Battery-pack plants move heavy cell trays between racks and test stations on both sides of an aisle. People can't lift them, and a forklift is too coarse. The plants need a six-axis handling arm that travels along a 20 m track and carries its own tray gripper.

Trays are 960 mm wide over sills 70 mm high. Each sill has two 16 mm locating holes at mid-height, 1,000 mm apart. The hall is dry, at 5 to 40 °C, and work runs in two shifts. It supplies 220 V three-phase and air at 6 bar; the controller cabinet is separate. Other tools must fit later, so the tool face follows ISO 9409-1-160-6-M10. If air or current fails, the tray must stay held and the arm must stay up.

The maker is a machine builder with fabrication, sheet-metal and machining shops, and with suppliers of castings, forgings, mouldings, extrusions, gears, heat treatment, drives and electronics.

| Need | Target or limit |
|---|---|
| Yearly volume | 30 systems |
| Load at the tool face, gripper included | 360 kg |
| Heaviest tray | 250 kg |
| Reach, arm's upright axis to tool face | at least 2.7 m |
| Tray heights, tray's middle 2 m from the track's middle | 1.0 to 3.0 m above the floor |
| Usable travel | at least 16 m |
| Travel speed | at least 1 m/s |
| Swing about the upright axis, any load and reach | at least 100°/s |
| Floor strip for the track | 22.5 x 1.7 m |
| Longest piece brought in; heaviest lift | 6 m; 2.5 t |
| Tray placed again at the same spot | within ±1 mm |
| Run into an end stop at full speed | no damage to track or arm |

The designer's answer:

## What a loaded arm asks of its track

With 360 kg at full reach, the masses of arm and load times their distances from the upright axis (J1) come to about 2.1 t·m. That gives three load cases:

- Tilting: 2,130 x 9.81 = 21 kNm.
- Swinging at 110°/s: 2,130 x 1.92² = 7.9 kN of sideways pull.
- Running into an end: I allow 3.3 t moving at 1.2 m/s, or 2.4 kJ.

## Raising the arm to the shelves

A track bolted to the floor is simpler, but the shoulder would then stand at 1,485 mm and the highest tray at about 2.8 m. A taller turret would have to travel and swing. I put the track on a fixed trestle 962 high, so the shoulder stands at 2,447. With the tray's middle 2 m out, trays can then be placed from 0.75 to 3.75 m.

Trestle and bed are welded in four 5 m sections, which suits the 6 m limit. The trestle's beams and legs are 180 square tube. The bed has two 250 x 150 x 8 beams on feet at most 870 apart. With the arm pointing back along the track, an end guide block carries about 16 kN. Between two feet that bends a beam by 16,000 x 870³ / (48 x 210,000 x 52.2 x 10⁶) = 0.02 mm.

Welding distorts more than that. Each bed section is stress-relieved, then loses 5 mm from its rail seats by milling and grinding. A rib left standing on each seat aligns the rail and, on the drive's side, the rack. Rails and racks bridge the joints of the bed.

## Driving 16.65 m of travel

An 80 mm ball screw free over 18 m would whirl near 30 rpm, and at a lead of 40 it would need 1,800. A rack has no such limit. On an 18-tooth pinion of 38.2 pitch radius, a 3 kW servo of 9.55 Nm with a 10:1 gearbox would pull only 5.6 kN at peak. I use the wrist's 12 Nm servo and a 12:1 gearbox, which give 12 x 12 x 0.9 / 0.0382 = 3.4 kN rated and 8.5 kN at peak.

A swing at the 100°/s asked for pulls 2,130 x 1.75² = 6.5 kN. The loaded arm has about 5,450 kg·m² round J1, so J1's speeding up and braking at peak adds 2,130 x 12,000 / 5,450 = 4.7 kN at right angles to that. Together they make 8.0 kN, which the drive can hold. J1's stop can't take such a swing, though. The controller therefore holds J1 to 85°/s when loaded at full reach, where the pull is 4.7 kN.

## Keeping weight off the elbow

A motor and reducer at the elbow would be direct, but they weigh 134 kg and add 1.4 kNm at the shoulder. I put both drives on the shoulder axis. J2 turns the lower arm. J3 turns a lever, whose rod pushes a horn on the forearm. The price is a fold of only 110° between lower arm and forearm.

With the lower arm level, J2 would have to hold 855 x 9.81 x 1.05 = 8.8 kNm, and its reducer is rated at 7. A counterweight half a metre behind the shoulder would need some 1,450 kg. Two spring balancers do it instead. Each pulls 16.1 kN on a lever of 220, so together they lift 7.1 kNm. The worst remainder is 4.1 kNm, near 45°.

J3 has about 8.2 kNm on the forearm's side. Lever, rod and two 61 kg steel counterweights return 1.8, which leaves 6.4 against 7 with the tray level, and about 6.9 with it tilted to its worst.

One 42CrMo4 shaft runs through the elbow from balancer to balancer. Where it leaves the 70 seat for 60, it sees 16,100 x 130 / 21,200 = 99 MPa. The step's notch and fatigue have still to be worked out.

## Three drives through one forearm

The wrist servos sit behind the elbow, where they help to balance the forearm. Three concentric shafts carry their motion forward, and mitre gears and spur trains lead on to the J5 and J6 reducers.

| Axis | Worst torque from the load | Rated |
|---|---|---|
| J4 | 1.9 kNm | 2.0 |
| J5 | 360 x 9.81 x 0.54 = 1.9 kNm | 2.0 |
| J6 | 360 x 9.81 x 0.365 = 1.29 kNm | 1.33 |

J1 holds no weight. Its 40 x 148 x 0.8 = 4.7 kNm only accelerates the arm.

## Castings, plate and gears at thirty a year

Thirty sets don't repay dies, so the hollow links are sand castings with 1.2 to 1.5° of draft and 3 mm of stock on most fitted faces. Base, turret, lever and wrist housings are ductile iron. Lower arm and forearm are aluminium A356, to save weight far out. Frames are sawn tube, and covers are laser-cut and folded sheet. The counterweights are flame-cut from 200 mm plate. The spur gears are hobbed, case-hardened and ground.

Servos, reducers, mitre gears, bearings, rails, racks, the energy chain and the oil pump are bought.

## Holding a tray without air

Four forked fingers slide in from the sides and pin the sills. Each carries 283 x 9.81 / 4 = 0.7 kN on its toe, so the weight doesn't depend on air pressure. The cylinders only move the fingers, and a spring clamps each rod when air or current fails. All seven motors have brakes.

## Stopping at both ends

Buffers of 50 mm stroke could take the carriage's 2,376 J, but they would stop it at about 14.4 m/s². An arm stretched sideways would then load J1 with up to 2,130 x 14.4 = 31 kNm, against a peak of 12. The two buffers at each end therefore have a stroke of 400 mm, which costs 1.4 m of travel. With the motor pushing at peak they take 2,376 + 8,500 x 0.4 = 5,776 J of their 2 x 3,000, or 14.4 kN on average. Even at their limit of 2 x 9 kN, and with the motor cut, they load J1 with only 2,130 x 18 / 3,300 = 11.6 kNm. Each stands free on its stud and should buckle only near 21 kN.

J1 turns more than once, so its stop slides. A 45 x 3 tube between two plates folds at about 95 kN over 75 mm and takes 7.1 kJ, against about 6 from the loaded arm at 85°/s. A motor still pushing at peak would add 38 kN x 75 mm = 2.9 kJ, more than the tube has left. At 100°/s the arm alone brings 6 x (100 / 85)² = 8.3 kJ, so before release J1 needs a stronger stop, which takes this and the motor's push together. Within 75 mm that means 38 + 8.3 / 0.075 = 149 kN. Whether lug, posts and wrist bear so much, or the stop needs a longer stroke, has to be worked out and then tested. The tube is renewed after a hit.

## Cables and hoses

Supply enters at the middle of the track, which halves the energy chain. Where the chain bends beyond the bed, the deck runs on as a tongue. A fitter of 1,000 N on its end would bring the bare plate to nearly 200 MPa, against a yield of 235, which is too little under a person. Two brackets of 10 mm plate, welded to the bed's last cross tube, therefore carry the tongue from below. The plate then only spans the 240 between them, and a strip 100 wide sees 1,000 x 240 / 4 / 600 = 100 MPa. The arm's cables climb through a pipe in J1 and follow the lower arm. A spring retractor feeds the hose pack round the wrist.

## Assembly and service

Trestle, bed, rails and carriage come first, then base and turret, lower arm and lever, and the finished forearm. The balancers go on with the lower arm upright, where their springs are compressed by only about 15 mm. Turret and arm are slung from the turret's four pads; the base's eyebolts are for lashing only. Most grease plugs open from outside, and the pump oils blocks and rack.

## Check against the brief

- Volume, 30: not shown. The processes suit it, but the shop hours for each system must be added up.
- 360 kg: to be tested. J2 has ample torque and J6 has 3% to spare. With the tray tilted to its worst and the hand's own weight added, J3, J4 and J5 come within about 2% of their ratings.
- 250 kg tray: to be tested with the 360 kg, which leave 283 beside an estimated 77 kg gripper.
- Reach: met, 3.01 m.
- Tray heights: met, 0.75 to 3.75 m.
- Travel: met, 16.65 m.
- Travel speed: met, 1.2 m/s at 3,600 rpm.
- Swing: missed. It is 110°/s in general, but 85°/s loaded at full reach until J1 has a stronger stop.
- Floor strip: met, 20.4 x 1.52 m.
- Longest piece and lift: met, 5.34 m for the last deck plate and about 1.8 t for the arm.
- ±1 mm: not shown. From the track's middle, a free steel rack grows 8.6 x 0.012 x 35 = 3.6 mm between 5 and 40 °C, so the controller needs a correction for heat before the test.
- Tray's sizes: 960, 70 and 1,000 mm are met, but the 16 mm pins have no clearance in 16 mm holes and must be made thinner.
- Two shifts at 5 to 40 °C: open until lives and motor heat are calculated from the buyer's cycle.
- Supply: met, with 220 V servos and 6 bar cylinders.
- End stops: missed in the worst case. The track's buffers take the energy with 4% to spare and keep J1 2% within its peak, but both hang on the allowed 3.3 t, which must be weighed. J1's own stop is overrun if its motor keeps pushing. J2's sleeved pegs meet about 855 x 1.92² / 2 = 1.6 kJ; whether they and J3's bumpers can take full speed has to be worked out.
- Tool face: met, with six M10 on 160 and a 100 pilot.
- Tray and arm held on failure: provided by rod locks and brakes; to be tested.
- Cost: not costed.

Weak spots remain. The hose pack bends tighter than its rating near the ends of J4's and J6's travel, so it is a wearing part. That stays open: it needs a wider loop, or J4 and J6 less travel. The J6 shaft should whirl near 4,400 rpm and runs at 2,090; the first figure is an estimate to be tested.

J1's stronger stop isn't in the model yet, which still has the 45 x 3 tube.

design.py (build123d, millimetres) builds the pieces and their assembly, and ends with product, the parts list, where each made piece names the folder of its shop programs. Its other words: bodies: what moves as one, the first standing still; joins: how the copies of a body hold; joints: a tree, each at 0 in the pose drawn; stops: copies that meet at the end of a range; loops: pins that close a linkage; couples: gears, screws, belts and cables; followers: pushed along until they touch; springs: their two ends; order: each copy with the way it comes from, and how far; show: about six seconds of the product at work; stands: false if it is held, hung or bolted down; mounted: what a wall, door or bench holds; pushed: stays until it is moved on; yearly: how many are made in a year; spec: the ratings, loads, sizes and flows of such a product; drives: what moves each axis; tools: tool points with their payload; harnesses: wires and cables with their ends, holds and runs, cut to length. Part 1 of 6:

FILE: design.py
"""Six-axis parallel-link handling arm, 360 kg, on a raised 20 m rack-and-pinion track."""
import functools
import math
from bisect import bisect
from itertools import accumulate

from build123d import *


X, Y, Z = Vector(1, 0, 0), Vector(0, 1, 0), Vector(0, 0, 1)
SIDES = (1, -1)

# ---- Pose
STATION = 5670  # carriage, from the middle of the track
HEADING = 224  # turret, from +x
ARM_RISE, FOREARM_DROP, WRIST_LIFT = 6, 46, 68

# ---- Links
SHOULDER_X, SHOULDER_Z = 410, 940
ARM = 1050
LEVER = 660  # short side of the parallelogram
ROD_Y = 40  # plane of lever, rod and horn
FOREARM, FOREARM_Z = 1300, 225
HAND = 270

# ---- Shop allowances
DRAFT = 1.2
STOCK = 3  # on cast faces that are machined
EDGE_BREAK = 0.3  # on cut edges that a hand meets
TIGHT = 0.02  # press fits on ground seats, on the shaft
SNUG = 0.012  # seats of the small bearings
DRIVEN = 0.08  # press fits between turned and milled faces
EASY, ROOMY = 0.04, 0.1  # small and large pilots, off the spigot
CLEAR = {3: 3.4, 4: 4.5, 5: 5.5, 6: 6.6, 8: 9, 10: 11, 12: 13.5, 16: 17.5, 20: 22}
PITCH = {3: 0.5, 4: 0.7, 5: 0.8, 6: 1, 8: 1.25, 10: 1.5, 12: 1.75, 16: 2, 18: 2.5, 20: 2.5, 24: 3}
FIXTURE_D = 8.5  # holes by which heavy pieces are screwed to the machine's table
KEY_SIZES = {"Key": (6, 6, 25, 3.5), "Long key": (8, 7, 32, 4), "Low key": (6, 4, 14, 2.5)}  # DIN 6885 A: width, height, length, depth in the shaft
KEY_W, LONG_KEY_W, TWIN = KEY_SIZES["Key"][0], KEY_SIZES["Long key"][0], (0, 180)  # long keys lie in opposite pairs

# ---- Features. Each one adds to or cuts the piece being built, and notes itself for the shop.
FEATURES = []


def note(kind, **sizes):
    FEATURES.append({"kind": kind, **sizes})


def facing(origin, out):
    """The plane at origin whose normal is out."""
    return Plane(Vector(origin), Y if abs(out.X) > 0.9 else X, out)


def ring(centre, out, pcd, count, start=0):
    return arc(centre, out, pcd, [start + k * 360 / count for k in range(count)])


def arc(centre, out, pcd, angles):
    return [facing(centre, out).from_local_coords((X * (pcd / 2)).rotate(Axis.Z, a)) for a in angles]


def grid(xs, ys, zs):
    xs, ys, zs = (v if isinstance(v, (list, tuple)) else [v] for v in (xs, ys, zs))
    return [Vector(x, y, z) for y in ys for x in xs for z in zs]


def both(*sizes):
    return sorted({side * size for size in sizes for side in SIDES})


def moved(points, way):
    return [Vector(p) + way for p in points]


def rod(start, way, d, length, end_d=None):
    if end_d:
        return Solid.make_cone(d / 2, end_d / 2, length, facing(start, way))
    return Solid.make_cylinder(d / 2, length, facing(start, way))


def block(xs, ys, zs):
    return Solid.make_box(xs[1] - xs[0], ys[1] - ys[0], zs[1] - zs[0], Plane((xs[0], ys[0], zs[0])))


def outline(corners, radius=0):
    """A sketch through corners (x, y) or (x, y, radius)."""
    points = [Vector(*c[:2]) for c in corners]
    if sum(a.cross(b).Z for a, b in zip(points, points[1:] + points[:1])) < 0:
        return outline(corners[::-1], radius)
    turns = []
    for k, (corner, p) in enumerate(zip(corners, points)):
        r = corner[2] if len(corner) > 2 else radius
        a, b = (points[k - 1] - p).normalized(), (points[(k + 1) % len(points)] - p).normalized()
        half = math.acos(max(a.dot(b), -1)) / 2
        turns.append((p + a * (r / math.tan(half)), p + (a + b).normalized() * (r / math.sin(half) - r), p + b * (r / math.tan(half))) if r else (p,))
    return closed(turns)


def closed(turns):
    edges = []
    for turn, following in zip(turns, turns[1:] + turns[:1]):
        if len(turn) == 3:
            edges.append(Edge.make_three_point_arc(*turn))
        if (following[0] - turn[-1]).length > 1e-6:
            edges.append(Edge.make_line(turn[-1], following[0]))
    return Face(Wire(edges))


def belt(circles):
    """A sketch drawn anticlockwise round circles (x, y, radius); a negative radius is a hollow."""
    normals = []
    for (x0, y0, r0), (x1, y1, r1) in zip(circles, circles[1:] + circles[:1]):
        normals.append(math.atan2(y1 - y0, x1 - x0) - math.acos((r0 - r1) / math.hypot(x1 - x0, y1 - y0)))
    turns = []
    for k, (x, y, r) in enumerate(circles):
        sweep = (normals[k] - normals[k - 1]) % math.copysign(math.tau, r)
        turns.append([Vector(x + r * math.cos(normals[k - 1] + sweep * t), y + r * math.sin(normals[k - 1] + sweep * t)) for t in (0, 0.5, 1)])
    return closed(turns)


def oblong(w, h, radius=0, at=(0, 0)):
    return outline([(at[0] + i * w / 2, at[1] + j * h / 2) for i, j in ((-1, -1), (1, -1), (1, 1), (-1, 1))], radius)


def octagon(w, h, cut, radius=0):
    a, b = w / 2, h / 2
    return outline([(a, b - cut), (a - cut, b), (cut - a, b), (-a, b - cut), (-a, cut - b), (cut - a, -b), (a - cut, -b), (a, cut - b)], radius)


def disc(d, at=(0, 0)):
    return Face(Wire.make_circle(d / 2, Plane(tuple(at)[:2] + (0,))))


def pierced(sketch, *windows):
    return Face(sketch.outer_wire(), [w.outer_wire() for w in windows])


def boss(plane, sketch, height, edge=0, draft=DRAFT):
    """A drafted extrusion with a rounded rim."""
    solid = Solid.extrude_taper(sketch, Z * height, draft)
    if edge:
        solid = solid.fillet(edge, solid.faces().sort_by(Axis.Z)[-1].edges())
    return plane * solid


def slab(sketch, left, right=None, edge=0):
    """A side view (x, z), drafted both ways from the parting at y = 0."""
    return boss(Plane.XZ, sketch, left, edge).mirror(Plane.XZ) + boss(Plane.XZ, sketch, right or left, edge)


def gable(origin, out, half):
    """All beyond a face that lies along the pull: taken away, it leaves stock and draft out to y = half."""
    top, fall = STOCK + half * math.tan(math.radians(DRAFT)), 600 * math.tan(math.radians(DRAFT))
    plane = Plane(Vector(origin) - Y.cross(out) * 600, Y, Y.cross(out))
    return Solid.extrude(plane * outline([(-600, top - fall), (0, top), (600, top - fall), (600, 200), (-600, 200)]), plane.z_dir * 1200)


def spun(corners, plane=Plane.XY):
    """A half section (radius, height) revolved about the plane's normal."""
    return plane * Solid.revolve(Plane.XZ * outline(corners), 360, Axis.Z)


def cast(outer, core=None, prints=(), pull="+Y", parting=0):
    note("cast", outer=outer, core=core, prints=prints, pull=pull, parting=parting)
    add(outer.cut(core) if core else outer, clean=False)


def brush(edges):
    """Breaks the cut edges of a blank that is too large or too heavy for the tumbler."""
    note("brush")
    chamfer(edges, EDGE_BREAK)


def plate(sketch, thickness, holes=(), d=0, brushed=False):
    sketch = Face(sketch.outer_wire(), [*sketch.inner_wires(), *(disc(d, p).outer_wire() for p in holes)])
    note("plate", sketch=sketch, thickness=thickness)
    blank = extrude(sketch, thickness, dir=Z)
    if brushed:
        brush([edge for edge in blank.edges().filter_by(Plane.XY) if not edge.is_closed])


def tube(w, h, wall, length, brushed=False):
    """Hollow section EN 10219 along z, about the origin."""
    note("saw", section={"type": "box", "w": w, "h": h, "wall": wall, "r": 2 * wall}, start=-length / 2, end=length / 2)
    bar = extrude(Plane.XY.offset(-length / 2) * pierced(oblong(w, h, 2 * wall), oblong(w - 2 * wall, h - 2 * wall, wall)), length, dir=Z)
    if brushed:
        brush(bar.edges().filter_by(Plane.XY))


def flat(w, h, length):
    note("saw", section={"type": "rect", "w": w, "h": h}, start=-length / 2, end=length / 2)
    Box(w, h, length)


def pipe(d, bore, start, end):
    note("saw", section={"type": "tube", "d": d, "wall": (d - bore) / 2} if bore else {"type": "round", "d": d}, start=start, end=end)
    extrude(Plane.XY.offset(start) * (pierced(disc(d), disc(bore)) if bore else disc(d)), end - start, dir=Z)


def fold(line, length, thickness, cuts=(), brushed=False):
    """Sheet along y, bent to the middle line (x, z) with an inner radius of one and a quarter thicknesses. cuts: (point, sketch)."""
    points, inner = [Vector(*p) for p in line], 1.25 * thickness
    ways = [(b - a).normalized() for a, b in zip(points, points[1:])]
    skins = []
    for side in SIDES:
        skin = []
        for p, a, b in zip(points, ways[:1] + ways, ways + ways[-1:]):
            q, bend = p + Z.cross(a + b) * (side * thickness / 2 / (1 + a.dot(b))), a.cross(b).Z * side
            skin.append((q.X, q.Y, 0 if abs(bend) < 1e-9 else inner if bend > 0 else inner + thickness))
        skins += skin[::side]
    sheet = extrude(Plane.XZ.offset(length / 2) * outline(skins), length, dir=Y)
    if brushed:
        tips = [Vector(p.X, 0, p.Y) for p in (points[0], points[-1])]
        ends = [edge for edge in sheet.edges().filter_by(Plane.XZ) if edge.length > thickness + EDGE_BREAK or edge.geom_type == GeomType.CIRCLE]
        brush(ends + [edge for edge in sheet.edges().filter_by(Axis.Y) if any((edge.center() - tip).length < thickness for tip in tips)])
    legs = [Plane((p.X, 0, p.Y), (w.X, 0, w.Y), (-w.Y, 0, w.X)) for p, w in zip(points, ways)]
    windows = []
    for point, sketch in cuts:
        local = [leg.to_local_coords(Vector(point)) for leg in legs]
        k = min(range(len(legs)), key=lambda i: abs(local[i].Z) + max(-local[i].X, local[i].X - (points[i + 1] - points[i]).length, 0))
        windows.append((k, Pos(local[k].X, local[k].Y) * sketch))
    if windows:
        add([Solid.extrude(legs[k].offset(-thickness) * w, legs[k].z_dir * 2 * thickness) for k, w in windows], mode=Mode.SUBTRACT)
    if brushed and (slots := [edge for face in faces() for wire in face.inner_wires() if len(wire.edges()) > 2 for edge in wire.edges()]):
        brush(slots)
    note("fold", points=points, legs=legs, length=length, thickness=thickness, radius=inner, windows=windows)


def stepped(start, steps, edge, outside):
    """Corners (radius, z) of steps (diameter, up to z), with a lead-in on each edge that stands out."""
    corners, sign = [], 1 if outside else -1
    for k, (d, end) in enumerate(steps):
        r = d / 2
        first = edge and (k == 0 or sign * (d - steps[k - 1][0]) > 2 * edge)
        last = edge and (k == len(steps) - 1 or sign * (d - steps[k + 1][0]) > 2 * edge)
        corners += [(r - sign * edge, start), (r, start + edge)] if first else [(r, start)]
        corners += [(r, end - edge), (r - sign * edge, end)] if last else [(r, end)]
        start = end
    return corners


def turn(start, outside, inside=(), edge=0.5):
    """A round piece along z: steps (diameter, up to z) outside and inside."""
    note("turn", start=start, outside=outside, inside=inside, edge=edge)
    hollow = stepped(start, inside, edge, False) if inside else [(0, start), (0, outside[-1][1])]
    revolve(Plane.XZ * outline(stepped(start, outside, edge, True) + hollow[::-1]), Axis.Z)


def groove(surface, root, start, end, out):
    """A groove from one diameter to another, turned from the end that looks along out."""
    note("groove", surface=surface, root=root, start=start, end=end, out=out)
    air = surface + math.copysign(1, surface - root)
    add(spun([(air / 2, start), (root / 2, start), (root / 2, end), (air / 2, end)]), mode=Mode.SUBTRACT)


def thread(size, pitch, end, out, length):
    """An outside thread, which stays at its major diameter, cut from the end that looks along out."""
    note("thread", d=size, pitch=pitch, end=end, out=out, length=length)


def sink(kind, points, out, d, depth, **more):
    note(kind, points=[Vector(p) for p in points], out=out, d=d, depth=depth, **more)
    add([rod(p, -out, d, depth) for p in points], mode=Mode.SUBTRACT, clean=False)


def drill(points, out, d, depth):
    sink("drill", points, out, d, depth)


def ream(points, out, d, depth):
    sink("ream", points, out, d, depth)


def tap(points, out, size, depth, through=False, pitch=None):
    sink("tap", points, out, size, depth, through=through, pitch=pitch or PITCH[size])


def recess(points, out, depth):
    """Room for the head of a fixture screw, under a face that is milled."""
    note("recess", points=points, out=out, d=16, depth=depth)
    add([spun([(0, 0), (8, 0), (8, -depth), (0, -depth - 4.8)], facing(p, out)) for p in points], mode=Mode.SUBTRACT, clean=False)


def ports(points, out, depth):
    """Plugged ports M10. Before they are tapped, screws through them hold the casting on the machine's table."""
    note("drill", points=points, out=out, d=FIXTURE_D, depth=depth)
    sink("tap", points, out, 10, depth, through=True, pitch=PITCH[10], port=True)


def mill(floors, out, size, height, hole=0, island=0, fit=False):
    """Clears a round or (w, h) field down to each floor point. hole: already open in the middle; island: left standing."""
    note("mill", points=[Vector(p) for p in floors], out=out, size=size, height=height, hole=hole, island=island, fit=fit)
    sketch = oblong(*size, 12) if isinstance(size, tuple) else pierced(disc(size), disc(island)) if island else disc(size)
    add([Solid.extrude(facing(p, out) * sketch, out * height) for p in floors], mode=Mode.SUBTRACT, clean=False)


def key_turns(kind):
    return TWIN if kind == "Long key" else (0,)


def keyseats(d, heights, kind):
    width, _, length, sunk = KEY_SIZES[kind]
    for side, _ in zip(SIDES, key_turns(kind)):
        floors = grid(side * (round(d) / 2 - sunk), 0, heights)
        note("keyseat", points=floors, out=X * side, width=width, length=length, height=sunk + 0.5)
        add([Solid.extrude(facing(p, X * side) * oblong(width, length, width / 2), X * side * width) for p in floors], mode=Mode.SUBTRACT)


def keyway(bore, start, end, width=KEY_W, turns=(0,)):
    reach = bore / 2 + (2.8 if width == KEY_W else 3.3)  # DIN 6885
    for angle in turns:
        note("keyway", width=width, reach=reach, start=start, end=end, angle=angle)
        add(Rot(0, 0, angle) * block((0, reach), both(width / 2), (start, end)), mode=Mode.SUBTRACT, clean=False)


def toothed(module, count, backlash, helix=0):
    """Involute wheel of 20 degrees, with a gap on +x."""
    slant = math.cos(math.radians(helix))
    pitch, pressure = module * count / 2 / slant, math.atan(math.tan(math.radians(20)) / slant)
    base, root, tip = pitch * math.cos(pressure), pitch - 1.25 * module, pitch + module
    foot = max(base, root + 0.3 * module)

    def half_gap(r):
        roll = math.acos(min(base / r, 1))
        return math.pi / 2 / count + backlash / 2 / pitch + math.tan(roll) - roll - math.tan(pressure) + pressure

    def spot(r, k, side, less=0):
        angle = k * math.tau / count + side * (half_gap(r) - less / r)
        return Vector(r * math.cos(angle), r * math.sin(angle))

    flank, turns = (foot, (foot + tip) / 2, tip), []
    for k in range(count):
        turns += [[spot(r, k, -1) for r in flank[::-1]], *([spot(root, k, side, 0.12 * module)] for side in (-1, 1)), [spot(r, k, 1) for r in flank]]
    return closed(turns)


def hob(module, count, start, end, backlash=0.1):
    note("hob", module=module, teeth=count, start=start, end=end, backlash=backlash)
    gaps = pierced(disc(module * (count + 6)), toothed(module, count, backlash))
    extrude(Plane.XY.offset(start) * gaps, end - start, dir=Z, mode=Mode.SUBTRACT, clean=False)


def section(x, low, high, half, n):
    """A link's outline across x, drafted from y = 0. n: 2 an ellipse, 6 nearly square."""
    z, tall, edges = (low + high) / 2, (high - low) / 2, []
    lean = half * math.tan(math.radians(1.5))
    turns = [k * math.pi / 400 for k in range(401)]
    rise = [math.sin(t) ** (2 / n) if 0 < k < 400 else 0 for k, t in enumerate(turns)]
    for wide in (half, -half):
        fine = [Vector(x, wide * r, z + (tall - lean * r) * math.copysign(abs(math.cos(t)) ** (2 / n), math.cos(t))) for t, r in zip(turns, rise)]
        run = [0, *accumulate((b - a).length for a, b in zip(fine, fine[1:]))]
        spots = [(bisect(run, s) - 1, s) for s in (run[-1] * k / 12 for k in range(1, 12))]
        points = [fine[0], *(fine[i] + (fine[i + 1] - fine[i]) * ((s - run[i]) / (run[i + 1] - run[i])) for i, s in spots), fine[-1]]
        ways = [Vector(0, side * wide, -lean).normalized() * (run[-1] / 12) for side in SIDES]
        edges.append(Edge.make_spline(points, ways, parameters=list(range(13)), scale=False))
    return Wire(edges)


def lofted(rows, wall=0, span=None, count=20):
    """A smooth link through rows (x, low, high, half width, n); with wall, the room inside it."""
    rates = [[(v - u) / (b[0] - a[0]) for u, v in zip(a, b)] for a, b in zip(rows, rows[1:])]
    slopes = [rates[0], *([2 * p * q / (p + q) if p * q > 0 else 0 for p, q in zip(a, b)] for a, b in zip(rates, rates[1:])), rates[-1]]
    first, last = span or (rows[0][0], rows[-1][0])
    wires = []
    for i in range(count):
        x = first + (last - first) * i / (count - 1)
        k = min(bisect([r[0] for r in rows], x), len(rows) - 1) - 1
        h = rows[k + 1][0] - rows[k][0]
        t = (x - rows[k][0]) / h
        _, low, high, half, n = ((1 + 2 * t) * (1 - t) ** 2 * a + t * (1 - t) ** 2 * h * p + t * t * (3 - 2 * t) * b + t * t * (t - 1) * h * q
                                 for a, b, p, q in zip(rows[k], rows[k + 1], slopes[k], slopes[k + 1]))
        wires.append(section(x, low + wall, high - wall, half - wall, n))
    return Solid.make_loft(wires)


# ---- The parts list
# Screws on carriage and arm are of class 12.9 and set with thread locker; plugs and the flanges of grease rooms take liquid sealant
# Outer rings, seals, bushes, keys and dowels have their nominal sizes; the interference of their "press" lies in their tolerances
PIECES, PLACES, BODIES, JOINS = {}, {}, {"track": []}, []


def every(*names):
    return [f"{name}-{k + 1}" for name in names for k in range(len(PLACES[name]))]


def place_of(copy):
    name, _, number = copy.rpartition("-")
    return PLACES[name][int(number) - 1]


def enter(name, body, places, entry):
    PIECES[name], PLACES[name] = entry, places if isinstance(places, list) else [places]
    bodies = [body] if isinstance(body, str) else body
    for k, copy in enumerate(every(name)):
        BODIES.setdefault(bodies[k * len(bodies) // len(PLACES[name])], []).append(copy)


def made(name, body, places, material, finish, **more):
    enter(name, body, places, {"folder": name.lower().replace(" ", "_"), "material": material, "finish": finish, **more})


def bought(name, body, places, what, grams, finish="steel", **more):
    enter(name, body, places, {"bought": what, "finish": finish, "material": "steel", "grams": grams, **more})


def on(frames, points, out):
    return [frame * facing(p, out).location for frame in (frames if isinstance(frames, list) else [frames]) for p in points]


def screws(name, body, places, size, length, standard="ISO4762", finish="blackened steel"):
    enter(name, body, places, {"bought": f"{standard} M{size}x{length}", "finish": finish})


def threads(points, out, size, depth, male=False, pitch=None):
    return [{"male": male, "d": size, "pitch": pitch or PITCH[size], "from": list(Vector(p)), "to": list(Vector(p) - out * depth)} for p in points]


def join(name, others, how, count=1):
    """Joins each copy of a piece to the others: one to one if they are as many, else to the nearest."""
    seats = every(*others.split(", "))
    if count == 1 and len(seats) == len(PLACES[name]):
        return JOINS.extend([copy, other, how] for copy, other in zip(every(name), seats))
    spots = {copy: place_of(copy).position for copy in seats}
    for copy in every(name):
        here = place_of(copy).position
        JOINS.extend([copy, other, how] for other in sorted(spots, key=lambda c: (spots[c] - here).length)[:count])


def copies(name, piece):
    return [place * piece for place in PLACES[name]]


HEADS = {3: (5.5, 2.5), 4: (7, 3), 5: (8.5, 4), 6: (10, 5), 8: (13, 6), 10: (16, 8), 12: (18, 10), 16: (24, 14), 20: (30, 17)}
BUTTONS = {5: (9.5, 3), 6: (10.5, 4), 8: (14, 5)}


def make_screw(name):
    standard, sizes = PIECES[name]["bought"].split(" M")
    size, length = map(int, sizes.split("x"))
    head, key = (BUTTONS if standard == "ISO7380" else HEADS)[size]
    top = 0.55 * size if standard == "ISO7380" else size
    crown = [(head / 2, 0.15 * top), (0.43 * head, 0.5 * top), (0.62 * key, top)] if standard == "ISO7380" else [(head / 2, 0.9 * top), (0.44 * head, top)]
    with BuildPart() as screw:
        add(spun([(0, -length), (size / 2, -length), (size / 2, 0), (head / 2, 0), *crown, (0, top)]))
        with BuildSketch(Plane.XY.offset(top)):
            RegularPolygon(key / 2, 6, major_radius=False)
        extrude(amount=-0.55 * top, mode=Mode.SUBTRACT)
    return screw.part


def make_hexagon_screw(name):
    size, length = map(int, PIECES[name]["bought"].split(" M")[1].split("x"))
    with BuildPart() as screw:
        with BuildSketch():
            RegularPolygon(HEADS[size][0] / 2, 6, major_radius=False)
        extrude(amount=0.625 * size)
        add(rod((0, 0, 0), -Z, size, length))
    return screw.part


def make_thin_nut(size):
    with BuildPart() as nut:
        with BuildSketch():
            RegularPolygon(HEADS[size][0] / 2, 6, major_radius=False)
            Circle(size / 2, mode=Mode.SUBTRACT)
        extrude(amount=size / 2)
    return nut.part


def make_plug(size=10, length=None):
    with BuildPart() as plug:
        turn(-(length or size), [(size, 0)], edge=0.6)
        with BuildSketch():
            RegularPolygon(size / 4, 6, major_radius=False)
        extrude(amount=-0.4 * size, mode=Mode.SUBTRACT)
    return plug.part


def make_washer(bore, outside, thickness):
    with BuildPart() as washer:
        plate(pierced(disc(outside), disc(bore)), thickness)
    return washer.part


BEARINGS = {  # bore, outside, width, grams, name
    "6003": (17, 35, 10, 40, "ball bearing 6003-2RS"),
    "6004": (20, 42, 12, 70, "ball bearing 6004-2RS"),
    "6007": (35, 62, 14, 155, "ball bearing 6007-2RS"),
    "6010": (50, 80, 16, 260, "ball bearing 6010-2RS"),
    "6011": (55, 90, 18, 390, "ball bearing 6011, open"),
    "6014": (70, 110, 20, 600, "ball bearing 6014-2RS"),
    "61852": (260, 320, 28, 4800, "ball bearing 61852, sealed"),
    "32014": (70, 110, 25, 840, "taper roller bearing 32014 X"),
    "32006": (30, 55, 17, 170, "taper roller bearing 32006 X"),
    "3206": (30, 62, 23.8, 290, "double-row angular contact ball bearing 3206"),
    "22208": (40, 80, 28, 570, "sealed spherical roller bearing BS2-2208-2RS"),
}


def bearings(name, code, places, inner_body, shaft, outer_body, housing):
    """shaft, housing: the pieces on which the rings are pressed; None where a ring slides."""
    grams, what = BEARINGS[code][3:]
    bought(f"{name} inner ring", inner_body, places, what, 0.4 * grams)
    bought(f"{name} outer ring", outer_body, places, what, 0.6 * grams)
    for which, seat in (("inner", shaft), ("outer", housing)):
        if seat:
            join(f"{name} {which} ring", seat, "press")


def make_inner_ring(code):
    bore, outside, width = BEARINGS[code][:3]
    race, balls = (bore + share * (outside - bore) for share in (0.32, 0.76))
    with BuildPart() as inner:  # with its balls or rollers as a band
        add(spun(stepped(0, [(race, width / 4), (balls, 3 * width / 4), (race, width)], 0, True) + stepped(0, [(bore, width)], 0.3, False)[::-1]))
    return inner.part


def make_outer_ring(code):
    bore, outside, width = BEARINGS[code][:3]
    race, land, balls = (bore + share * (outside - bore) + 0.04 for share in (0.32, 0.68, 0.76))
    hollow = [(land, 0.3), (race, width / 4 - 0.02), (balls, 3 * width / 4 + 0.02), (race, width - 0.3), (land, width)]
    with BuildPart() as outer:
        add(spun(stepped(0, [(outside, width)], 0.3, True) + stepped(0, hollow, 0, False)[::-1]))
    return outer.part


STEEL, SHEET, C45, ALLOY, GEAR_STEEL = "mild steel S235", "steel DC01", "steel C45", "alloy steel 42CrMo4", "case-hardening steel 16MnCr5"
DUCTILE, CAST_ALLOY, ALUMINIUM = "ductile iron", "aluminium A356", "aluminium 6061-T6"
YELLOW, AMBER, WHITE, GREY, DARK, BLACK = "#ecc632 paint", "#f4ac3c paint", "#e2e0da paint", "#a9a6a2 paint", "#45464a paint", "blackened steel"

# ======== Trestle: four welded sections of square tube
TRACK, SECTION = 20000, 5000
SECTIONS = [-TRACK / 2 + SECTION * (k + 0.5) for k in range(TRACK // SECTION)]
POST, POST_WALL, POST_X = 180, 6, 560
ANCHOR_T, TRESTLE_TOP = 16, 962
SILL_Z, HEAD_Z = ANCHOR_T + POST / 2, TRESTLE_TOP - POST / 2
INNER_LEGS, END_LEGS = both(625, 1875), both((SECTION - POST) / 2)
TIES = INNER_LEGS[1:3] + END_LEGS
ANCHOR_X, FISH_Y, FISH_T = 150, 60, 12
ALONG, ACROSS = Rot(90, 0, 0), Plane.YZ.location  # lay a bar along or across the track


def flanks(ys, place, sections=SECTIONS):
    """A place beside the right beam, repeated at ys in every section, and turned round for the left."""
    return [Pos(0, middle + y) * Rot(0, 0, 90 - 90 * side) * place for middle in sections for y in ys for side in SIDES]


def make_trestle_beam():
    with BuildPart() as beam:
        tube(POST, POST, POST_WALL, SECTION, brushed=True)
        drill(grid(POST / 2, 0, both(SECTION / 2 - FISH_Y)), X, CLEAR[16], POST_WALL)
    return beam.part


def make_leg():
    with BuildPart() as leg:
        tube(POST, POST, POST_WALL, HEAD_Z - SILL_Z - POST)
        drill([(-POST / 2, 0, 0)], -X, 8, POST_WALL)  # weld vent
    return leg.part


def make_tie():
    with BuildPart() as tie:
        tube(POST, POST - 30, POST_WALL, 2 * POST_X - POST)
        drill([(0, 15 - POST / 2, 0)], -Y, 8, POST_WALL)  # weld vent
    return tie.part


def make_patch_plate():
    with BuildPart() as patch:
        plate(outline([(-135, 25), (-135, -90), (-82, -150), (82, -150), (135, -90), (135, 25)], 4), 6)
    return patch.part


def make_anchor_plate():
    with BuildPart() as anchor:
        plate(oblong(300, 220, 8, (50, 0)), ANCHOR_T, [(ANCHOR_X, 0)], CLEAR[20])
    return anchor.part


def make_anchor():
    with BuildPart() as anchor:
        turn(-ANCHOR_T, [(20, 0), (37, 3), (20, 34)], edge=0)  # drawn to the floor
        with BuildSketch(Plane.XY.offset(3)):
            RegularPolygon(15, 6, major_radius=False)
        extrude(amount=18)
    return anchor.part


def make_fish_plate():
    with BuildPart() as fish:
        plate(oblong(200, 130, 6), FISH_T, grid(both(FISH_Y), 0, 0), 18.5)
    return fish.part


def make_nut_plate():
    with BuildPart() as nut:
        plate(oblong(60, 60, 4), 20)
        tap([Z * 20], Z, 16, 20, through=True)
    return nut.part


made("Trestle beam", "track", [p for z in (SILL_Z, HEAD_Z) for p in flanks([0], Pos(POST_X, 0, z) * ALONG)], STEEL, WHITE)
made("Leg", "track", flanks(INNER_LEGS + END_LEGS, Pos(POST_X, 0, (SILL_Z + HEAD_Z) / 2)), STEEL, WHITE)
made("Tie", "track", [Pos(0, m + y, z) * ACROSS for z in (SILL_Z, HEAD_Z) for m in SECTIONS for y in TIES], STEEL, WHITE)
made("Patch plate", "track", flanks(INNER_LEGS, Pos(POST_X + POST / 2, 0, HEAD_Z) * ACROSS), STEEL, WHITE)
made("Anchor plate", "track", flanks(INNER_LEGS, Pos(POST_X, 0, 0)), STEEL, WHITE)
bought("Anchor", "track", on(PLACES["Anchor plate"], [(ANCHOR_X, 0, ANCHOR_T)], Z), "bonded floor anchor M20 with nut and washer", 200, "zinc steel")
made("Fish plate", "track", [p for z in (SILL_Z, HEAD_Z) for p in flanks([SECTION / 2], Pos(POST_X + POST / 2, 0, z) * ACROSS, SECTIONS[:-1])], STEEL, WHITE)
screws("Fish plate screw", "track", on(PLACES["Fish plate"], grid(both(FISH_Y), 0, FISH_T), Z), 16, 35)
made("Nut plate", "track", on(PLACES["Fish plate"], grid(both(FISH_Y), 0, -POST_WALL), -Z), STEEL, WHITE)
join("Nut plate", "Trestle beam", "weld")
join("Leg", "Trestle beam", "weld", 2)
join("Tie", "Trestle beam", "weld", 2)
join("Patch plate", "Trestle beam", "weld")
join("Patch plate", "Leg", "weld")
join("Anchor plate", "Trestle beam", "weld")

# ======== Bed: two beams on gusseted feet, with rails, rack and deck
# Each section is welded, stress-relieved, and only then machined and drilled for rails and rack, with 5 mm of stock on its seats
FEET = both(0, 870, 1740, 2280)
PAD_T, SHIM_T, FOOT_T, FOOT_L, FOOT_X, GUSSET_T = 25, 3, 20, 250, 640, 12
FOOT_Z = TRESTLE_TOP + PAD_T + SHIM_T
FOOT_HOLES = grid(603, both(55), 0)
FOOT_JACK = X * FOOT_HOLES[0].X  # for a jacking screw, which stands on the pad while the shims are slid in round it
BEAM_W, BEAM_H, BEAM_WALL, BED_HALF = 150, 250, 8, 560
BEAM_X, BEAM_Z = BED_HALF - BEAM_W / 2, FOOT_Z + FOOT_T + BEAM_H / 2
SEAT_W, SEAT_T, SEAT_X, SEAT_BAR = 140, 20, 455, 25
SEAT_L = SECTION / 4  # the bed is passed through the gantry mill one seat at a time, and then ground whole
JOINT_T, JOINT_HOLES = 20, grid(BED_HALF + 40, (1060, 1105, 1150), 0)
RAIL_Z = BEAM_Z + BEAM_H / 2 + SEAT_T
RAIL_X, RAIL_L, RAIL_H, BLOCK_H = 490, 2500, 38, 70  # size 45 roller guide
RAIL_PITCH = 105
RAIL_HOLES = both(*(RAIL_PITCH * (k + 0.5) for k in range(12)))
RAILS = both(*range(0, TRACK // 2, RAIL_L))  # a rail bridges each joint of the bed
RAIL_SIDE = [(22.5, 0), (22.5, 10), (17, 15), (17, 22), (22.5, 27), (22.5, 34), (18.5, RAIL_H)]
RACK_L, RACK_H, RACK_TEETH, RACK_MODULE, RACK_X = 1000, 39, 75, 4, 379  # RACK_X: pitch line
RACK_HELIX = math.degrees(math.acos(math.pi * RACK_MODULE * RACK_TEETH / RACK_L))
RACK_BACK, RACK_START = 35, -9250  # a rack bridges each joint of the bed
RIB_X = (RACK_X + RACK_BACK, RAIL_X - RAIL_SIDE[0][0])  # rack and rail are pushed against the flanks of a rib
SEAT_LANDS = [(-SEAT_W / 2 - 5, RIB_X[0] - SEAT_X), (RIB_X[1] - SEAT_X, SEAT_W / 2 + 5)]
RACK_HOLES = grid(20, both(*(RACK_L / 8 * (k + 0.5) for k in range(4))), 0)
RACKS = [RACK_START + RACK_L * (k + 0.5) for k in range(TRACK // RACK_L - 1)]
DECK_Z, DECK_T, DECK_W, DECK_L, DECK_SCREW_X = 1250, 6, 760, SECTION - 4, 335
BEARERS, BEARER_H = both(0, 1200, 2400), 150
BUFFER_AT, BUFFER_L, BUFFER_STROKE, END_T = (490, 1365), 895, 400, 30  # two buffers stop 3.3 t from 1.2 m/s, with the motor still pushing, at 7.2 kN each on average


def make_pad():
    with BuildPart() as pad:
        plate(oblong(156, FOOT_L + 10, 4, (POST_X, 0)), PAD_T)
        tap(moved(FOOT_HOLES, Z * PAD_T), Z, 20, PAD_T, through=True)
    return pad.part


def make_foot_shim():
    near, far, half = POST_X - 75, FOOT_X - 5, FOOT_L / 2
    slots = [corner for p in (FOOT_HOLES[0], FOOT_JACK, FOOT_HOLES[1]) for corner in ((near, p.Y - 12), (p.X + 14, p.Y - 12, 11), (p.X + 14, p.Y + 12, 11), (near, p.Y + 12))]
    with BuildPart() as shim:  # the pack that levels the rails at each foot, drawn as one leaf
        plate(outline([(near, -half), *slots, (near, half), (far, half), (far, -half)], 2), SHIM_T)
    return shim.part


def make_foot():
    with BuildPart() as foot:
        plate(oblong(210, FOOT_L, 3, (FOOT_X - 105, 0)), FOOT_T, FOOT_HOLES, CLEAR[20])
        tap([FOOT_JACK + Z * FOOT_T], Z, 16, FOOT_T, through=True)
    return foot.part


def make_gusset():
    with BuildPart() as gusset:
        plate(outline([(0, 0), (FOOT_X - BED_HALF, 0), (FOOT_X - BED_HALF, 25), (22, 125), (0, 125)]), GUSSET_T)
    return gusset.part


def joint_lug(tapped):
    with BuildPart() as lug:
        plate(oblong(70, 140, 3, (BED_HALF + 35, JOINT_HOLES[1].Y)), JOINT_T, () if tapped else JOINT_HOLES, 18.5)
        if tapped:
            tap(JOINT_HOLES, -Z, 16, JOINT_T, through=True)
    return lug.part


def make_joint_lug():
    return joint_lug(False)


def make_tapped_lug():
    return joint_lug(True)


def bed_beam(side):
    spots = sorted({round((y + TRACK / 2) % SECTION - SECTION / 2) for y in COVER_SCREWS})
    with BuildPart() as beam:
        tube(BEAM_W, BEAM_H, BEAM_WALL, SECTION, brushed=True)
        tap(grid(side * BEAM_W / 2, COVER_SCREW_Z - BEAM_Z, [-y for y in spots]), X * side, 6, BEAM_WALL, through=True)
    return beam.part


def make_right_beam():
    return bed_beam(1)


def make_left_beam():
    return bed_beam(-1)


def make_bearer():
    with BuildPart() as bearer:
        tube(100, BEARER_H, 6, 2 * (BED_HALF - BEAM_W))
        tap(grid(0, BEARER_H / 2, both(DECK_SCREW_X)), Y, 6, 6, through=True)
    return bearer.part


def rail_seat(hand):
    rail_holes = [hand * (SEAT_L / 2 - y) for y in RAIL_HOLES if y > 0]
    rack_holes = [m + p.Y - SEAT_L / 2 for m in RACKS for p in RACK_HOLES if 0 < m + p.Y < SEAT_L]
    land = SEAT_T - SEAT_BAR / 2
    with BuildPart() as seat:
        flat(SEAT_W, SEAT_BAR, SEAT_L - 2)
        for a, b in SEAT_LANDS:
            mill([((a + b) / 2, land, 0)], Y, (b - a, SEAT_L + 30), SEAT_BAR - SEAT_T)
        tap(grid(RAIL_X - SEAT_X, land, rail_holes), Y, 12, SEAT_T, through=True)
        tap(grid(RACK_X + RACK_HOLES[0].X - SEAT_X, land, rack_holes), Y, 8, SEAT_T, through=True)
    return seat.part


def make_rail_seat():
    return rail_seat(1)


def make_mirrored_rail_seat():
    return rail_seat(-1)


def make_end_plate():
    with BuildPart() as end:
        plate(oblong(BEAM_W - 4, 384, 10, (BEAM_X, BEAM_Z + 67)), END_T, brushed=True)
        tap([(*BUFFER_AT, END_T)], Z, 16, END_T, through=True)
        tap([(BEAM_X, BEAM_Z, END_T)], Z, 8, 14)
    return end.part


def make_buffer():
    with BuildPart() as buffer:
        turn(-20, [(16, 0), (45, BUFFER_L - BUFFER_STROKE - 15), (20, BUFFER_L - 15), (38, BUFFER_L)])
    return buffer.part


def rail_section(play=0):
    return outline([(side * (x + play), z + play * (z > 30)) for side in SIDES for x, z in RAIL_SIDE[::side]])


def make_rail(length=RAIL_L):
    holes = grid(0, [y for y in RAIL_HOLES if y > RAIL_L / 2 - length], RAIL_H)
    with BuildPart() as rail:
        extrude(Plane.XZ.offset(-RAIL_L / 2) * rail_section(), length, dir=-Y)
        drill(holes, Z, 14, RAIL_H)
        drill(holes, Z, 20, 17)
    return rail.part


def make_rack():
    step, lean = RACK_L / RACK_TEETH, math.tan(math.radians(20))
    skew = RACK_H * math.tan(math.radians(RACK_HELIX))
    tip, root = step / 4 - RACK_MODULE * lean, step / 4 + 1.25 * RACK_MODULE * lean
    tooth = [(1.25 * RACK_MODULE, -root), (-RACK_MODULE, -tip), (-RACK_MODULE, tip), (1.25 * RACK_MODULE, root)]
    edge = [(x, y + k * step - (RACK_L + skew) / 2) for k in range(-1, RACK_TEETH + 2) for x, y in tooth]
    with BuildPart() as rack:
        add(Solid.extrude(outline([*edge, (RACK_BACK, edge[-1][1]), (RACK_BACK, edge[0][1])]), (0, skew, RACK_H)))
        Box(100, RACK_L, 100, mode=Mode.INTERSECT)
        drill(moved(RACK_HOLES, Z * RACK_H), Z, CLEAR[8], RACK_H)
        drill(moved(RACK_HOLES, Z * RACK_H), Z, 15, 9)
    return rack.part


def deck_plate(sketch, trough_screws):
    with BuildPart() as deck:  # tread plate, drawn smooth
        plate(sketch, DECK_T, grid(both(DECK_SCREW_X), BEARERS, 0), CLEAR[6], brushed=True)
        tap(grid([CHAIN_X + x for x in both(TROUGH_SCREW_X)], trough_screws, DECK_T), Z, 6, DECK_T, through=True)
        tap(grid(SWITCH_AT[0] + 30, [y % SECTION - SECTION / 2 + d for y in CAMS for d in both(CAM_SCREW_Y)], DECK_T), Z, 6, DECK_T, through=True)
        tap(moved(CHAIN_HOLES, Vector(CHAIN_X, (CHAIN_BEND + CHAIN_ENDS[0].Y - 50) % SECTION - SECTION / 2, DECK_T)), Z, 6, DECK_T, through=True)
    return deck.part


def make_deck():
    return deck_plate(oblong(DECK_W, DECK_L, 3), TROUGH_SCREWS)


def make_end_deck():
    half, back, tip = DECK_W / 2, DECK_L / 2, END_TROUGH + END_TROUGH_L / 2 - SECTIONS[-1]
    left, right = (CHAIN_X + x for x in both(END_FLOOR_W / 2))
    tongue = [(right, back, 20), (right, tip, 5), (left, tip, 5), (left, back, 20)]  # the trough's floor beyond the bed
    sketch = outline([(-half, -back), (half, -back), (half, back), *tongue, (-half, back)], 3)
    return deck_plate(sketch, TROUGH_SCREWS + [END_TROUGH + y - SECTIONS[-1] for y in END_TROUGH_HOLES])


def make_tongue_bracket():
    length = END_TROUGH + END_TROUGH_L / 2 - 10 - TONGUE_BRACKET_Y
    with BuildPart() as bracket:
        plate(outline([(0, 0), (length, 0), (length, -30), (30, -130), (0, -130)]), TONGUE_BRACKET_T)
    return bracket.part


# ---- Side covers, chain trough and cable duct
COVER_TOP, COVER_H, COVER_L, COVER_T, COVER_LIP, COVER_BEVEL = 1400, 220, 1250, 2, 80, 13
FIRST_COVER = 790
SEAMS = [-TRACK / 2 + FIRST_COVER + k * COVER_L for k in range(TRACK // COVER_L)]
LAST_COVER = TRACK / 2 - SEAMS[-1]
COVERS = {  # length, middles, screws
    "Side cover": (COVER_L, [y + COVER_L / 2 for y in SEAMS[:-1]], both(0, 460)),
    "Near end cover": (FIRST_COVER, [SEAMS[0] - FIRST_COVER / 2], both(230)),
    "Far end cover": (LAST_COVER, [SEAMS[-1] + LAST_COVER / 2], both(65)),
}
COVER_SCREWS = [m + y for _, middles, spots in COVERS.values() for m in middles for y in spots]
COVER_SCREW_Z = COVER_TOP - COVER_H + 20
SPLICE_X, SPLICE_Y, SPLICE_T = (498, 530), 24, 6
CHAIN_X, CHAIN_W, CHAIN_H, CHAIN_R, CHAIN_PITCH = -66, 250, 70, 150, 75
TROUGH_HALF, TROUGH_H, TROUGH_L, TROUGH_START, DUCT_END = 139, 85, 2500, -260, -480
TROUGH_SCREW_X, TROUGH_HOLES = TROUGH_HALF + 17, both(0, 800)
TROUGHS = [TROUGH_START + TROUGH_L * (k + 0.5) for k in range(4)]
END_TROUGH_L, END_TROUGH_HOLES, END_FLOOR_W = 600, both(0, 250), 350  # the trough runs on past the bed, to hold the chain's bend with the carriage in its buffers
END_TROUGH = TROUGHS[-1] + (TROUGH_L + END_TROUGH_L) / 2
DUCTS = [DUCT_END - TROUGH_L * (k + 0.5) for k in range(3)]
TROUGH_SCREWS = [m + y - SECTION / 2 for m in TROUGHS[:2] for y in TROUGH_HOLES]
DUCT_HOLES = grid(both(TROUGH_SCREW_X), [y + TROUGH_START - DUCT_END for y in TROUGH_HOLES], COVER_T)
GUIDE_WALL_H, GUIDE_WALL_SHIFT = 90, -180  # beside the duct; the carriage passes just above
STROKE = (-8575, 8075)  # the controller's limits; the cams and then the buffers lie beyond
SWITCH_AT, SWITCH_L = (-320, 850), 66  # on the carriage
CAM_L, CAM_SCREW_Y = 480, 200  # the switch stays on its cam until the buffers are fully pressed in
CAMS = [STROKE[0] + SWITCH_AT[1] - 15 - CAM_L / 2, STROKE[1] + SWITCH_AT[1] + 15 + CAM_L / 2]
TONGUE_BRACKET_T, TONGUE_BRACKET_X, TONGUE_BRACKET_Y = 10, 125, SECTIONS[-1] + BEARERS[-1] + 50  # on the last bearer's face, under the deck's tongue


def side_cover(name):
    length, _, spots = COVERS[name]
    x, top = BED_HALF + COVER_T / 2, COVER_TOP - COVER_T / 2
    holes = grid(x, spots, COVER_SCREW_Z) + grid(SPLICE_X, both(length / 2 - SPLICE_Y), top)
    with BuildPart() as cover:
        fold([(x, COVER_TOP - COVER_H), (x, top - COVER_BEVEL), (x - COVER_BEVEL, top), (x - COVER_LIP, top)], length - 2, COVER_T, [(p, disc(CLEAR[6])) for p in holes], brushed=True)
    return cover.part


def make_side_cover():
    return side_cover("Side cover")


def make_near_end_cover():
    return side_cover("Near end cover")


def make_far_end_cover():
    return side_cover("Far end cover")


def make_splice():
    with BuildPart() as splice:
        plate(oblong(56, 76, 3, (sum(SPLICE_X) / 2, 0)), SPLICE_T)
        tap(grid(SPLICE_X, both(SPLICE_Y), SPLICE_T), Z, 6, SPLICE_T, through=True)
    return splice.part


def trough_wall(length, spots):
    holes = grid(TROUGH_SCREW_X, spots, 1) + grid(TROUGH_HALF, both(length / 2 - 25), (30, 65))
    with BuildPart() as wall:
        fold([(TROUGH_HALF, TROUGH_H), (TROUGH_HALF, 1), (TROUGH_HALF + 30, 1)], length - 2, COVER_T, [(p, disc(CLEAR[6])) for p in holes], brushed=True)
    return wall.part


def make_trough_wall():
    return trough_wall(TROUGH_L, TROUGH_HOLES)

def make_end_trough_wall():
    return trough_wall(END_TROUGH_L, END_TROUGH_HOLES)


def make_cable_duct():
    side = [(TROUGH_HALF + 30, 1), (TROUGH_HALF - 5, 1), (TROUGH_HALF - 5, CHAIN_H - 1)]  # the chain glides on its top
    with BuildPart() as duct:
        fold([(-x, z) for x, z in side] + side[::-1], TROUGH_L - 2, COVER_T, [(p, disc(CLEAR[6])) for p in DUCT_HOLES], brushed=True)
    return duct.part


def make_guide_wall():
    holes = grid(TROUGH_SCREW_X, both(*(p.Y - GUIDE_WALL_SHIFT for p in DUCT_HOLES)), COVER_T + 1)
    with BuildPart() as wall:  # keeps the gliding chain on the duct
        fold([(TROUGH_HALF, GUIDE_WALL_H), (TROUGH_HALF, COVER_T + 1), (TROUGH_HALF + 30, COVER_T + 1)], TROUGH_L - 2, COVER_T, [(p, disc(CLEAR[6])) for p in holes], brushed=True)
    return wall.part


def make_switch_cam():
    with BuildPart() as cam:
        fold([(45, 1), (14, 1), (14, 66), (-14, 66)], CAM_L, COVER_T, [(p, disc(CLEAR[6])) for p in grid(30, both(CAM_SCREW_Y), 1)])
    return cam.part


GUIDE, RACK_SET = "roller guide size 45, rail with sealed blocks", "helical rack and pinion set, module 4, 18 teeth, quality 6"
made("Pad", "track", flanks(FEET, Pos(0, 0, TRESTLE_TOP)), STEEL, WHITE)
made("Foot shim", "track", flanks(FEET, Pos(0, 0, FOOT_Z - SHIM_T)), STEEL, "zinc steel")
made("Foot", "track", flanks(FEET, Pos(0, 0, FOOT_Z)), STEEL, WHITE)
made("Gusset", "track", [p * Pos(BED_HALF, y + GUSSET_T / 2, FOOT_T) * ALONG for p in PLACES["Foot"] for y in both(FOOT_L / 2 - GUSSET_T)], STEEL, WHITE)
screws("Foot screw", "track", on(PLACES["Foot"], moved(FOOT_HOLES, Z * FOOT_T), Z), 20, 45)
made("Right beam", "track", [Pos(BEAM_X, m, BEAM_Z) * ALONG for m in SECTIONS], STEEL, WHITE)
made("Left beam", "track", [Pos(-BEAM_X, m, BEAM_Z) * ALONG for m in SECTIONS], STEEL, WHITE)
made("Bearer", "track", [Pos(0, m + y, DECK_Z - DECK_T - BEARER_H / 2) * ACROSS for m in SECTIONS for y in BEARERS], STEEL, WHITE)
SEATS = ("Rail seat", "Mirrored rail seat")
for seat_name, seat_hand in zip(SEATS, SIDES):
    seat_at = Pos(SEAT_X, seat_hand * -SEAT_L / 2, RAIL_Z - SEAT_T + SEAT_BAR / 2)
    made(seat_name, "track", flanks(both(SEAT_L), seat_at * ALONG), STEEL, WHITE)
made("Joint lug", "track", flanks([SECTION / 2], ALONG, SECTIONS[:-1]), STEEL, WHITE)
made("Tapped lug", "track", [p * Pos(0, 0, -JOINT_T) for p in PLACES["Joint lug"]], STEEL, WHITE)
screws("Joint screw", "track", on(PLACES["Joint lug"], moved(JOINT_HOLES, Z * JOINT_T), Z), 16, 40, "ISO4017")
made("End plate", "track", flanks(both((TRACK + END_T) / 2), Pos(0, END_T / 2, 0) * ALONG, [0]), STEEL, WHITE)
bought("Buffer", "track", [p for s in SIDES for p in on(Pos(), grid(both(BUFFER_AT[0]), s * TRACK / 2, BUFFER_AT[1]), Y * -s)], f"hydraulic emergency buffer 45, stroke {BUFFER_STROKE}, 3000 J, 9 kN at most, M16 stud", 5200, BLACK,
       threads=threads([(0, 0, 0)], Z, 16, 20, male=True))
bought("Rail", "track", flanks(RAILS, Pos(RAIL_X, 0, RAIL_Z), [0]), GUIDE, 26000)
bought("End rail", "track", [Pos(x, side * TRACK / 2, RAIL_Z) * Rot(0, 0, 90 + 90 * side) for side in SIDES for x in both(RAIL_X)], GUIDE, 13000)
screws("Rail screw", "track", on(PLACES["Rail"], grid(0, RAIL_HOLES, RAIL_H - 17), Z) + on(PLACES["End rail"], grid(0, [y for y in RAIL_HOLES if y > 0], RAIL_H - 17), Z), 12, 35)
bought("Rack", "track", [Pos(RACK_X, y, RAIL_Z) for y in RACKS], RACK_SET, 10700, BLACK)
screws("Rack screw", "track", on(PLACES["Rack"], moved(RACK_HOLES, Z * (RACK_H - 9)), Z), 8, 45)
made("Deck", "track", [Pos(0, m, DECK_Z - DECK_T) for m in SECTIONS[:-1]], STEEL, GREY)
made("End deck", "track", Pos(0, SECTIONS[-1], DECK_Z - DECK_T), STEEL, GREY)
made("Tongue bracket", "track", [Pos(CHAIN_X + x - TONGUE_BRACKET_T / 2, TONGUE_BRACKET_Y, DECK_Z - DECK_T) * ACROSS for x in both(TONGUE_BRACKET_X)], STEEL, WHITE)
screws("Deck screw", "track", on(PLACES["Deck"] + PLACES["End deck"], grid(both(DECK_SCREW_X), BEARERS, DECK_T), Z), 6, 12, "ISO7380")
for cover_name, (_, cover_middles, _) in COVERS.items():
    made(cover_name, "track", flanks(cover_middles, Pos(), [0]), SHEET, AMBER)
screws("Side cover screw", "track", flanks(COVER_SCREWS, Pos(BED_HALF + COVER_T, 0, COVER_SCREW_Z) * ACROSS, [0]), 6, 10, "ISO7380")
made("Splice", "track", flanks(SEAMS, Pos(0, 0, COVER_TOP - COVER_T - SPLICE_T), [0]), STEEL, AMBER)
screws("Splice screw", "track", on(PLACES["Splice"], grid(SPLICE_X, both(SPLICE_Y), SPLICE_T + COVER_T), Z), 6, 8, "ISO7380", "zinc steel")
made("Trough wall", "track", [Pos(CHAIN_X, 0, DECK_Z) * p for p in flanks(TROUGHS, Pos(), [0])], SHEET, AMBER)
made("End trough wall", "track", [Pos(CHAIN_X, 0, DECK_Z) * p for p in flanks([END_TROUGH], Pos(), [0])], SHEET, AMBER)
made("Cable duct", "track", [Pos(CHAIN_X, y, DECK_Z) for y in DUCTS], SHEET, AMBER)
made("Guide wall", "track", [Pos(CHAIN_X, GUIDE_WALL_SHIFT, DECK_Z) * p for p in flanks(DUCTS, Pos(), [0])], SHEET, AMBER)
screws("Duct screw", "track", on(PLACES["Cable duct"], moved(DUCT_HOLES, Z * COVER_T), Z), 6, 10, "ISO7380")
made("Switch cam", "track", [Pos(SWITCH_AT[0], y, DECK_Z) for y in CAMS], SHEET, AMBER)
screws("Trough screw", "track", on(PLACES["Trough wall"], grid(TROUGH_SCREW_X, TROUGH_HOLES, COVER_T), Z) + on(PLACES["Switch cam"], grid(30, both(CAM_SCREW_Y), COVER_T), Z)
       + on(PLACES["End trough wall"], grid(TROUGH_SCREW_X, END_TROUGH_HOLES, COVER_T), Z), 6, 8, "ISO7380")
for number, foot_copy in enumerate(every("Foot")):
    bay, flank = number // (2 * len(FEET)), number % 2
    JOINS.append([foot_copy, f"{('Right', 'Left')[flank]} beam-{bay + 1}", "weld"])
    JOINS.append([f"Pad-{number + 1}", f"Trestle beam-{2 * (len(SECTIONS) + bay) + flank + 1}", "weld"])
    JOINS.extend([f"Gusset-{2 * number + k}", foot_copy, "weld"] for k in (1, 2))
join("Gusset", "Right beam, Left beam", "weld")
BED_LUGS = [(lug, k % 2, k // 2 + (k + tapped) % 2) for tapped, name in enumerate(("Joint lug", "Tapped lug")) for k, lug in enumerate(every(name))]  # with its flank and bay
JOINS.extend([lug, f"{('Right', 'Left')[flank]} beam-{bay + 1}", "weld"] for lug, flank, bay in BED_LUGS)
JOINS.extend([seat, f"{('Right', 'Left')[k % 2]} beam-{k // 4 + 1}", "weld"] for name in SEATS for k, seat in enumerate(every(name)))
join("Bearer", "Right beam, Left beam", "weld", 2)
join("Tongue bracket", "Bearer", "weld")
JOINS.extend([copy, beam, "weld"] for copy, beam in zip(every("End plate"), ("Right beam-1", "Left beam-1", "Right beam-4", "Left beam-4")))

# ======== Servo motors: flange on z = 0, shaft toward -z, sockets on the -y side
LARGE = {"flange": 176, "pcd": 200, "screw": 12, "pilot": 114.3, "shaft": 35, "reach": 70, "key": 10, "length": 245, "ear": 18, "plugs": (40, 17)}
SMALL = {"flange": 130, "pcd": 145, "screw": 8, "pilot": 110, "shaft": 24, "reach": 50, "key": 8, "length": 205, "ear": 12, "plugs": (23, 17)}
SHAFT_SHOULDER = 7


def motor_holes(size, z=0):
    return ring((0, 0, z), Z, size["pcd"], 4, 45)


def motor_sockets(size, out):
    """Mouths of the power and encoder sockets."""
    return moved(grid(both(22), -size["flange"] / 2 - 18 * abs(out.Z), size["length"] - 60 - 35 * out.Z), out * 22)


def stator(size, out):
    w, length, d = size["flange"], size["length"], size["shaft"]
    with BuildPart() as motor:
        extrude(octagon(w, w, 0.1 * w), size["ear"], dir=Z)
        extrude(octagon(w - 2, w - 2, 0.31 * w, 3), length, dir=Z)
        add(spun([(0, -5), (size["pilot"] / 2 - EASY / 2, -5), (size["pilot"] / 2 - EASY / 2, 1), (0.36 * w, 1), (0.36 * w, length + 50, 10), (0, length + 50)]))
        for mouth, across in zip(motor_sockets(size, out), (thread + 3 for thread in size["plugs"])):
            add(rod(mouth, -out, across, 34))
            if out.Z:
                add(rod(mouth - out * 22, Y, across - 6, 24))
        add(spun([(0, -5), (d / 2 + 3.05, -5), (d / 2 + 3.05, 29.9), (0.26 * w, 29.9), (0.26 * w, length - 59.9), (d / 2 + 0.05, length - 59.9), (d / 2 + 0.05, length + 21), (0, length + 21)]),
            mode=Mode.SUBTRACT)
        drill(motor_holes(size, size["ear"]), Z, CLEAR[size["screw"]], size["ear"])
    return motor.part


def rotor(size):
    d, reach = size["shaft"], size["reach"]
    with BuildPart() as shaft:
        turn(-reach, [(d, -SHAFT_SHOULDER), (d + 6, 30), (size["flange"] / 2, size["length"] - 60), (d, size["length"] + 20)])
        add(block((0, d / 2 + 3), both(size["key"] / 2 - 0.01), (4 - reach, -12)))
        drill([Z * -reach], -Z, size["screw"], 2.4 * size["screw"])  # DIN 332 D
    return shaft.part


def shaft_thread(size):
    return threads([Z * -size["reach"]], -Z, size["screw"], 2.4 * size["screw"])


def make_large_stator():
    return stator(LARGE, -Y)


def make_large_rotor():
    return rotor(LARGE)


def make_wrist_stator():
    return stator(SMALL, Z)


def make_wrist_rotor():
    return rotor(SMALL)


def make_track_stator():
    return stator(SMALL, -Z)


def make_track_rotor():
    return rotor(SMALL)


# ======== Carriage: z = 0 is the top of its plate
TABLE_T, RISER_H, RISER_T, RISER_HALF, ADAPTER_T = 40, 90, 30, 290, 31
WELD_STOCK, BLOCK_SEAT_W = 4, 90  # the seats of blocks, gearbox and base are cut this deep into the welded and stress-relieved carriage
TABLE_Z = RAIL_Z + BLOCK_H + TABLE_T - WELD_STOCK
CARRIAGE = Pos(0, STATION, TABLE_Z)
BASE = CARRIAGE * Pos(0, 0, RISER_H + ADAPTER_T)
TABLE_ENDS = (-450, 950)
BLOCKS, BLOCK_HOLES = grid(both(RAIL_X), (-340, 250, 840), 0), grid(both(30), both(30), 0)  # slim high blocks of size 45: M10 x 20 on 60 x 60
PINION_TEETH = 18
PINION_R = PINION_TEETH * RACK_L / RACK_TEETH / math.tau
DRIVE_AT = Vector(RACK_X - PINION_R, 750)
DRIVE = CARRIAGE * Pos(DRIVE_AT)
GEARBOX_H, GEARBOX_PILOT, GEARBOX_HOLES = 230, 130, ring((0, 0, 0), Z, 200, 4, 45)
GEARBOX_END, GEARBOX_TAP, GEARBOX_TAP_L = RAIL_Z - TABLE_Z + 3, 16, 36  # the shaft ends 1 inside the pinion, with a centre hole DIN 332 D
GEARBOX_W, GEARBOX_FLOAT = 172, 2  # the gearbox floats in its bore until a jack screw has set the pinion's backlash
JACK_AT, JACK_T, JACK_Z, JACK_L = DRIVE_AT - X * 106, 20, 10, 45
BASE_HOLES = grid(both(395), both(235), 0) + grid(both(305), both(325), 0)
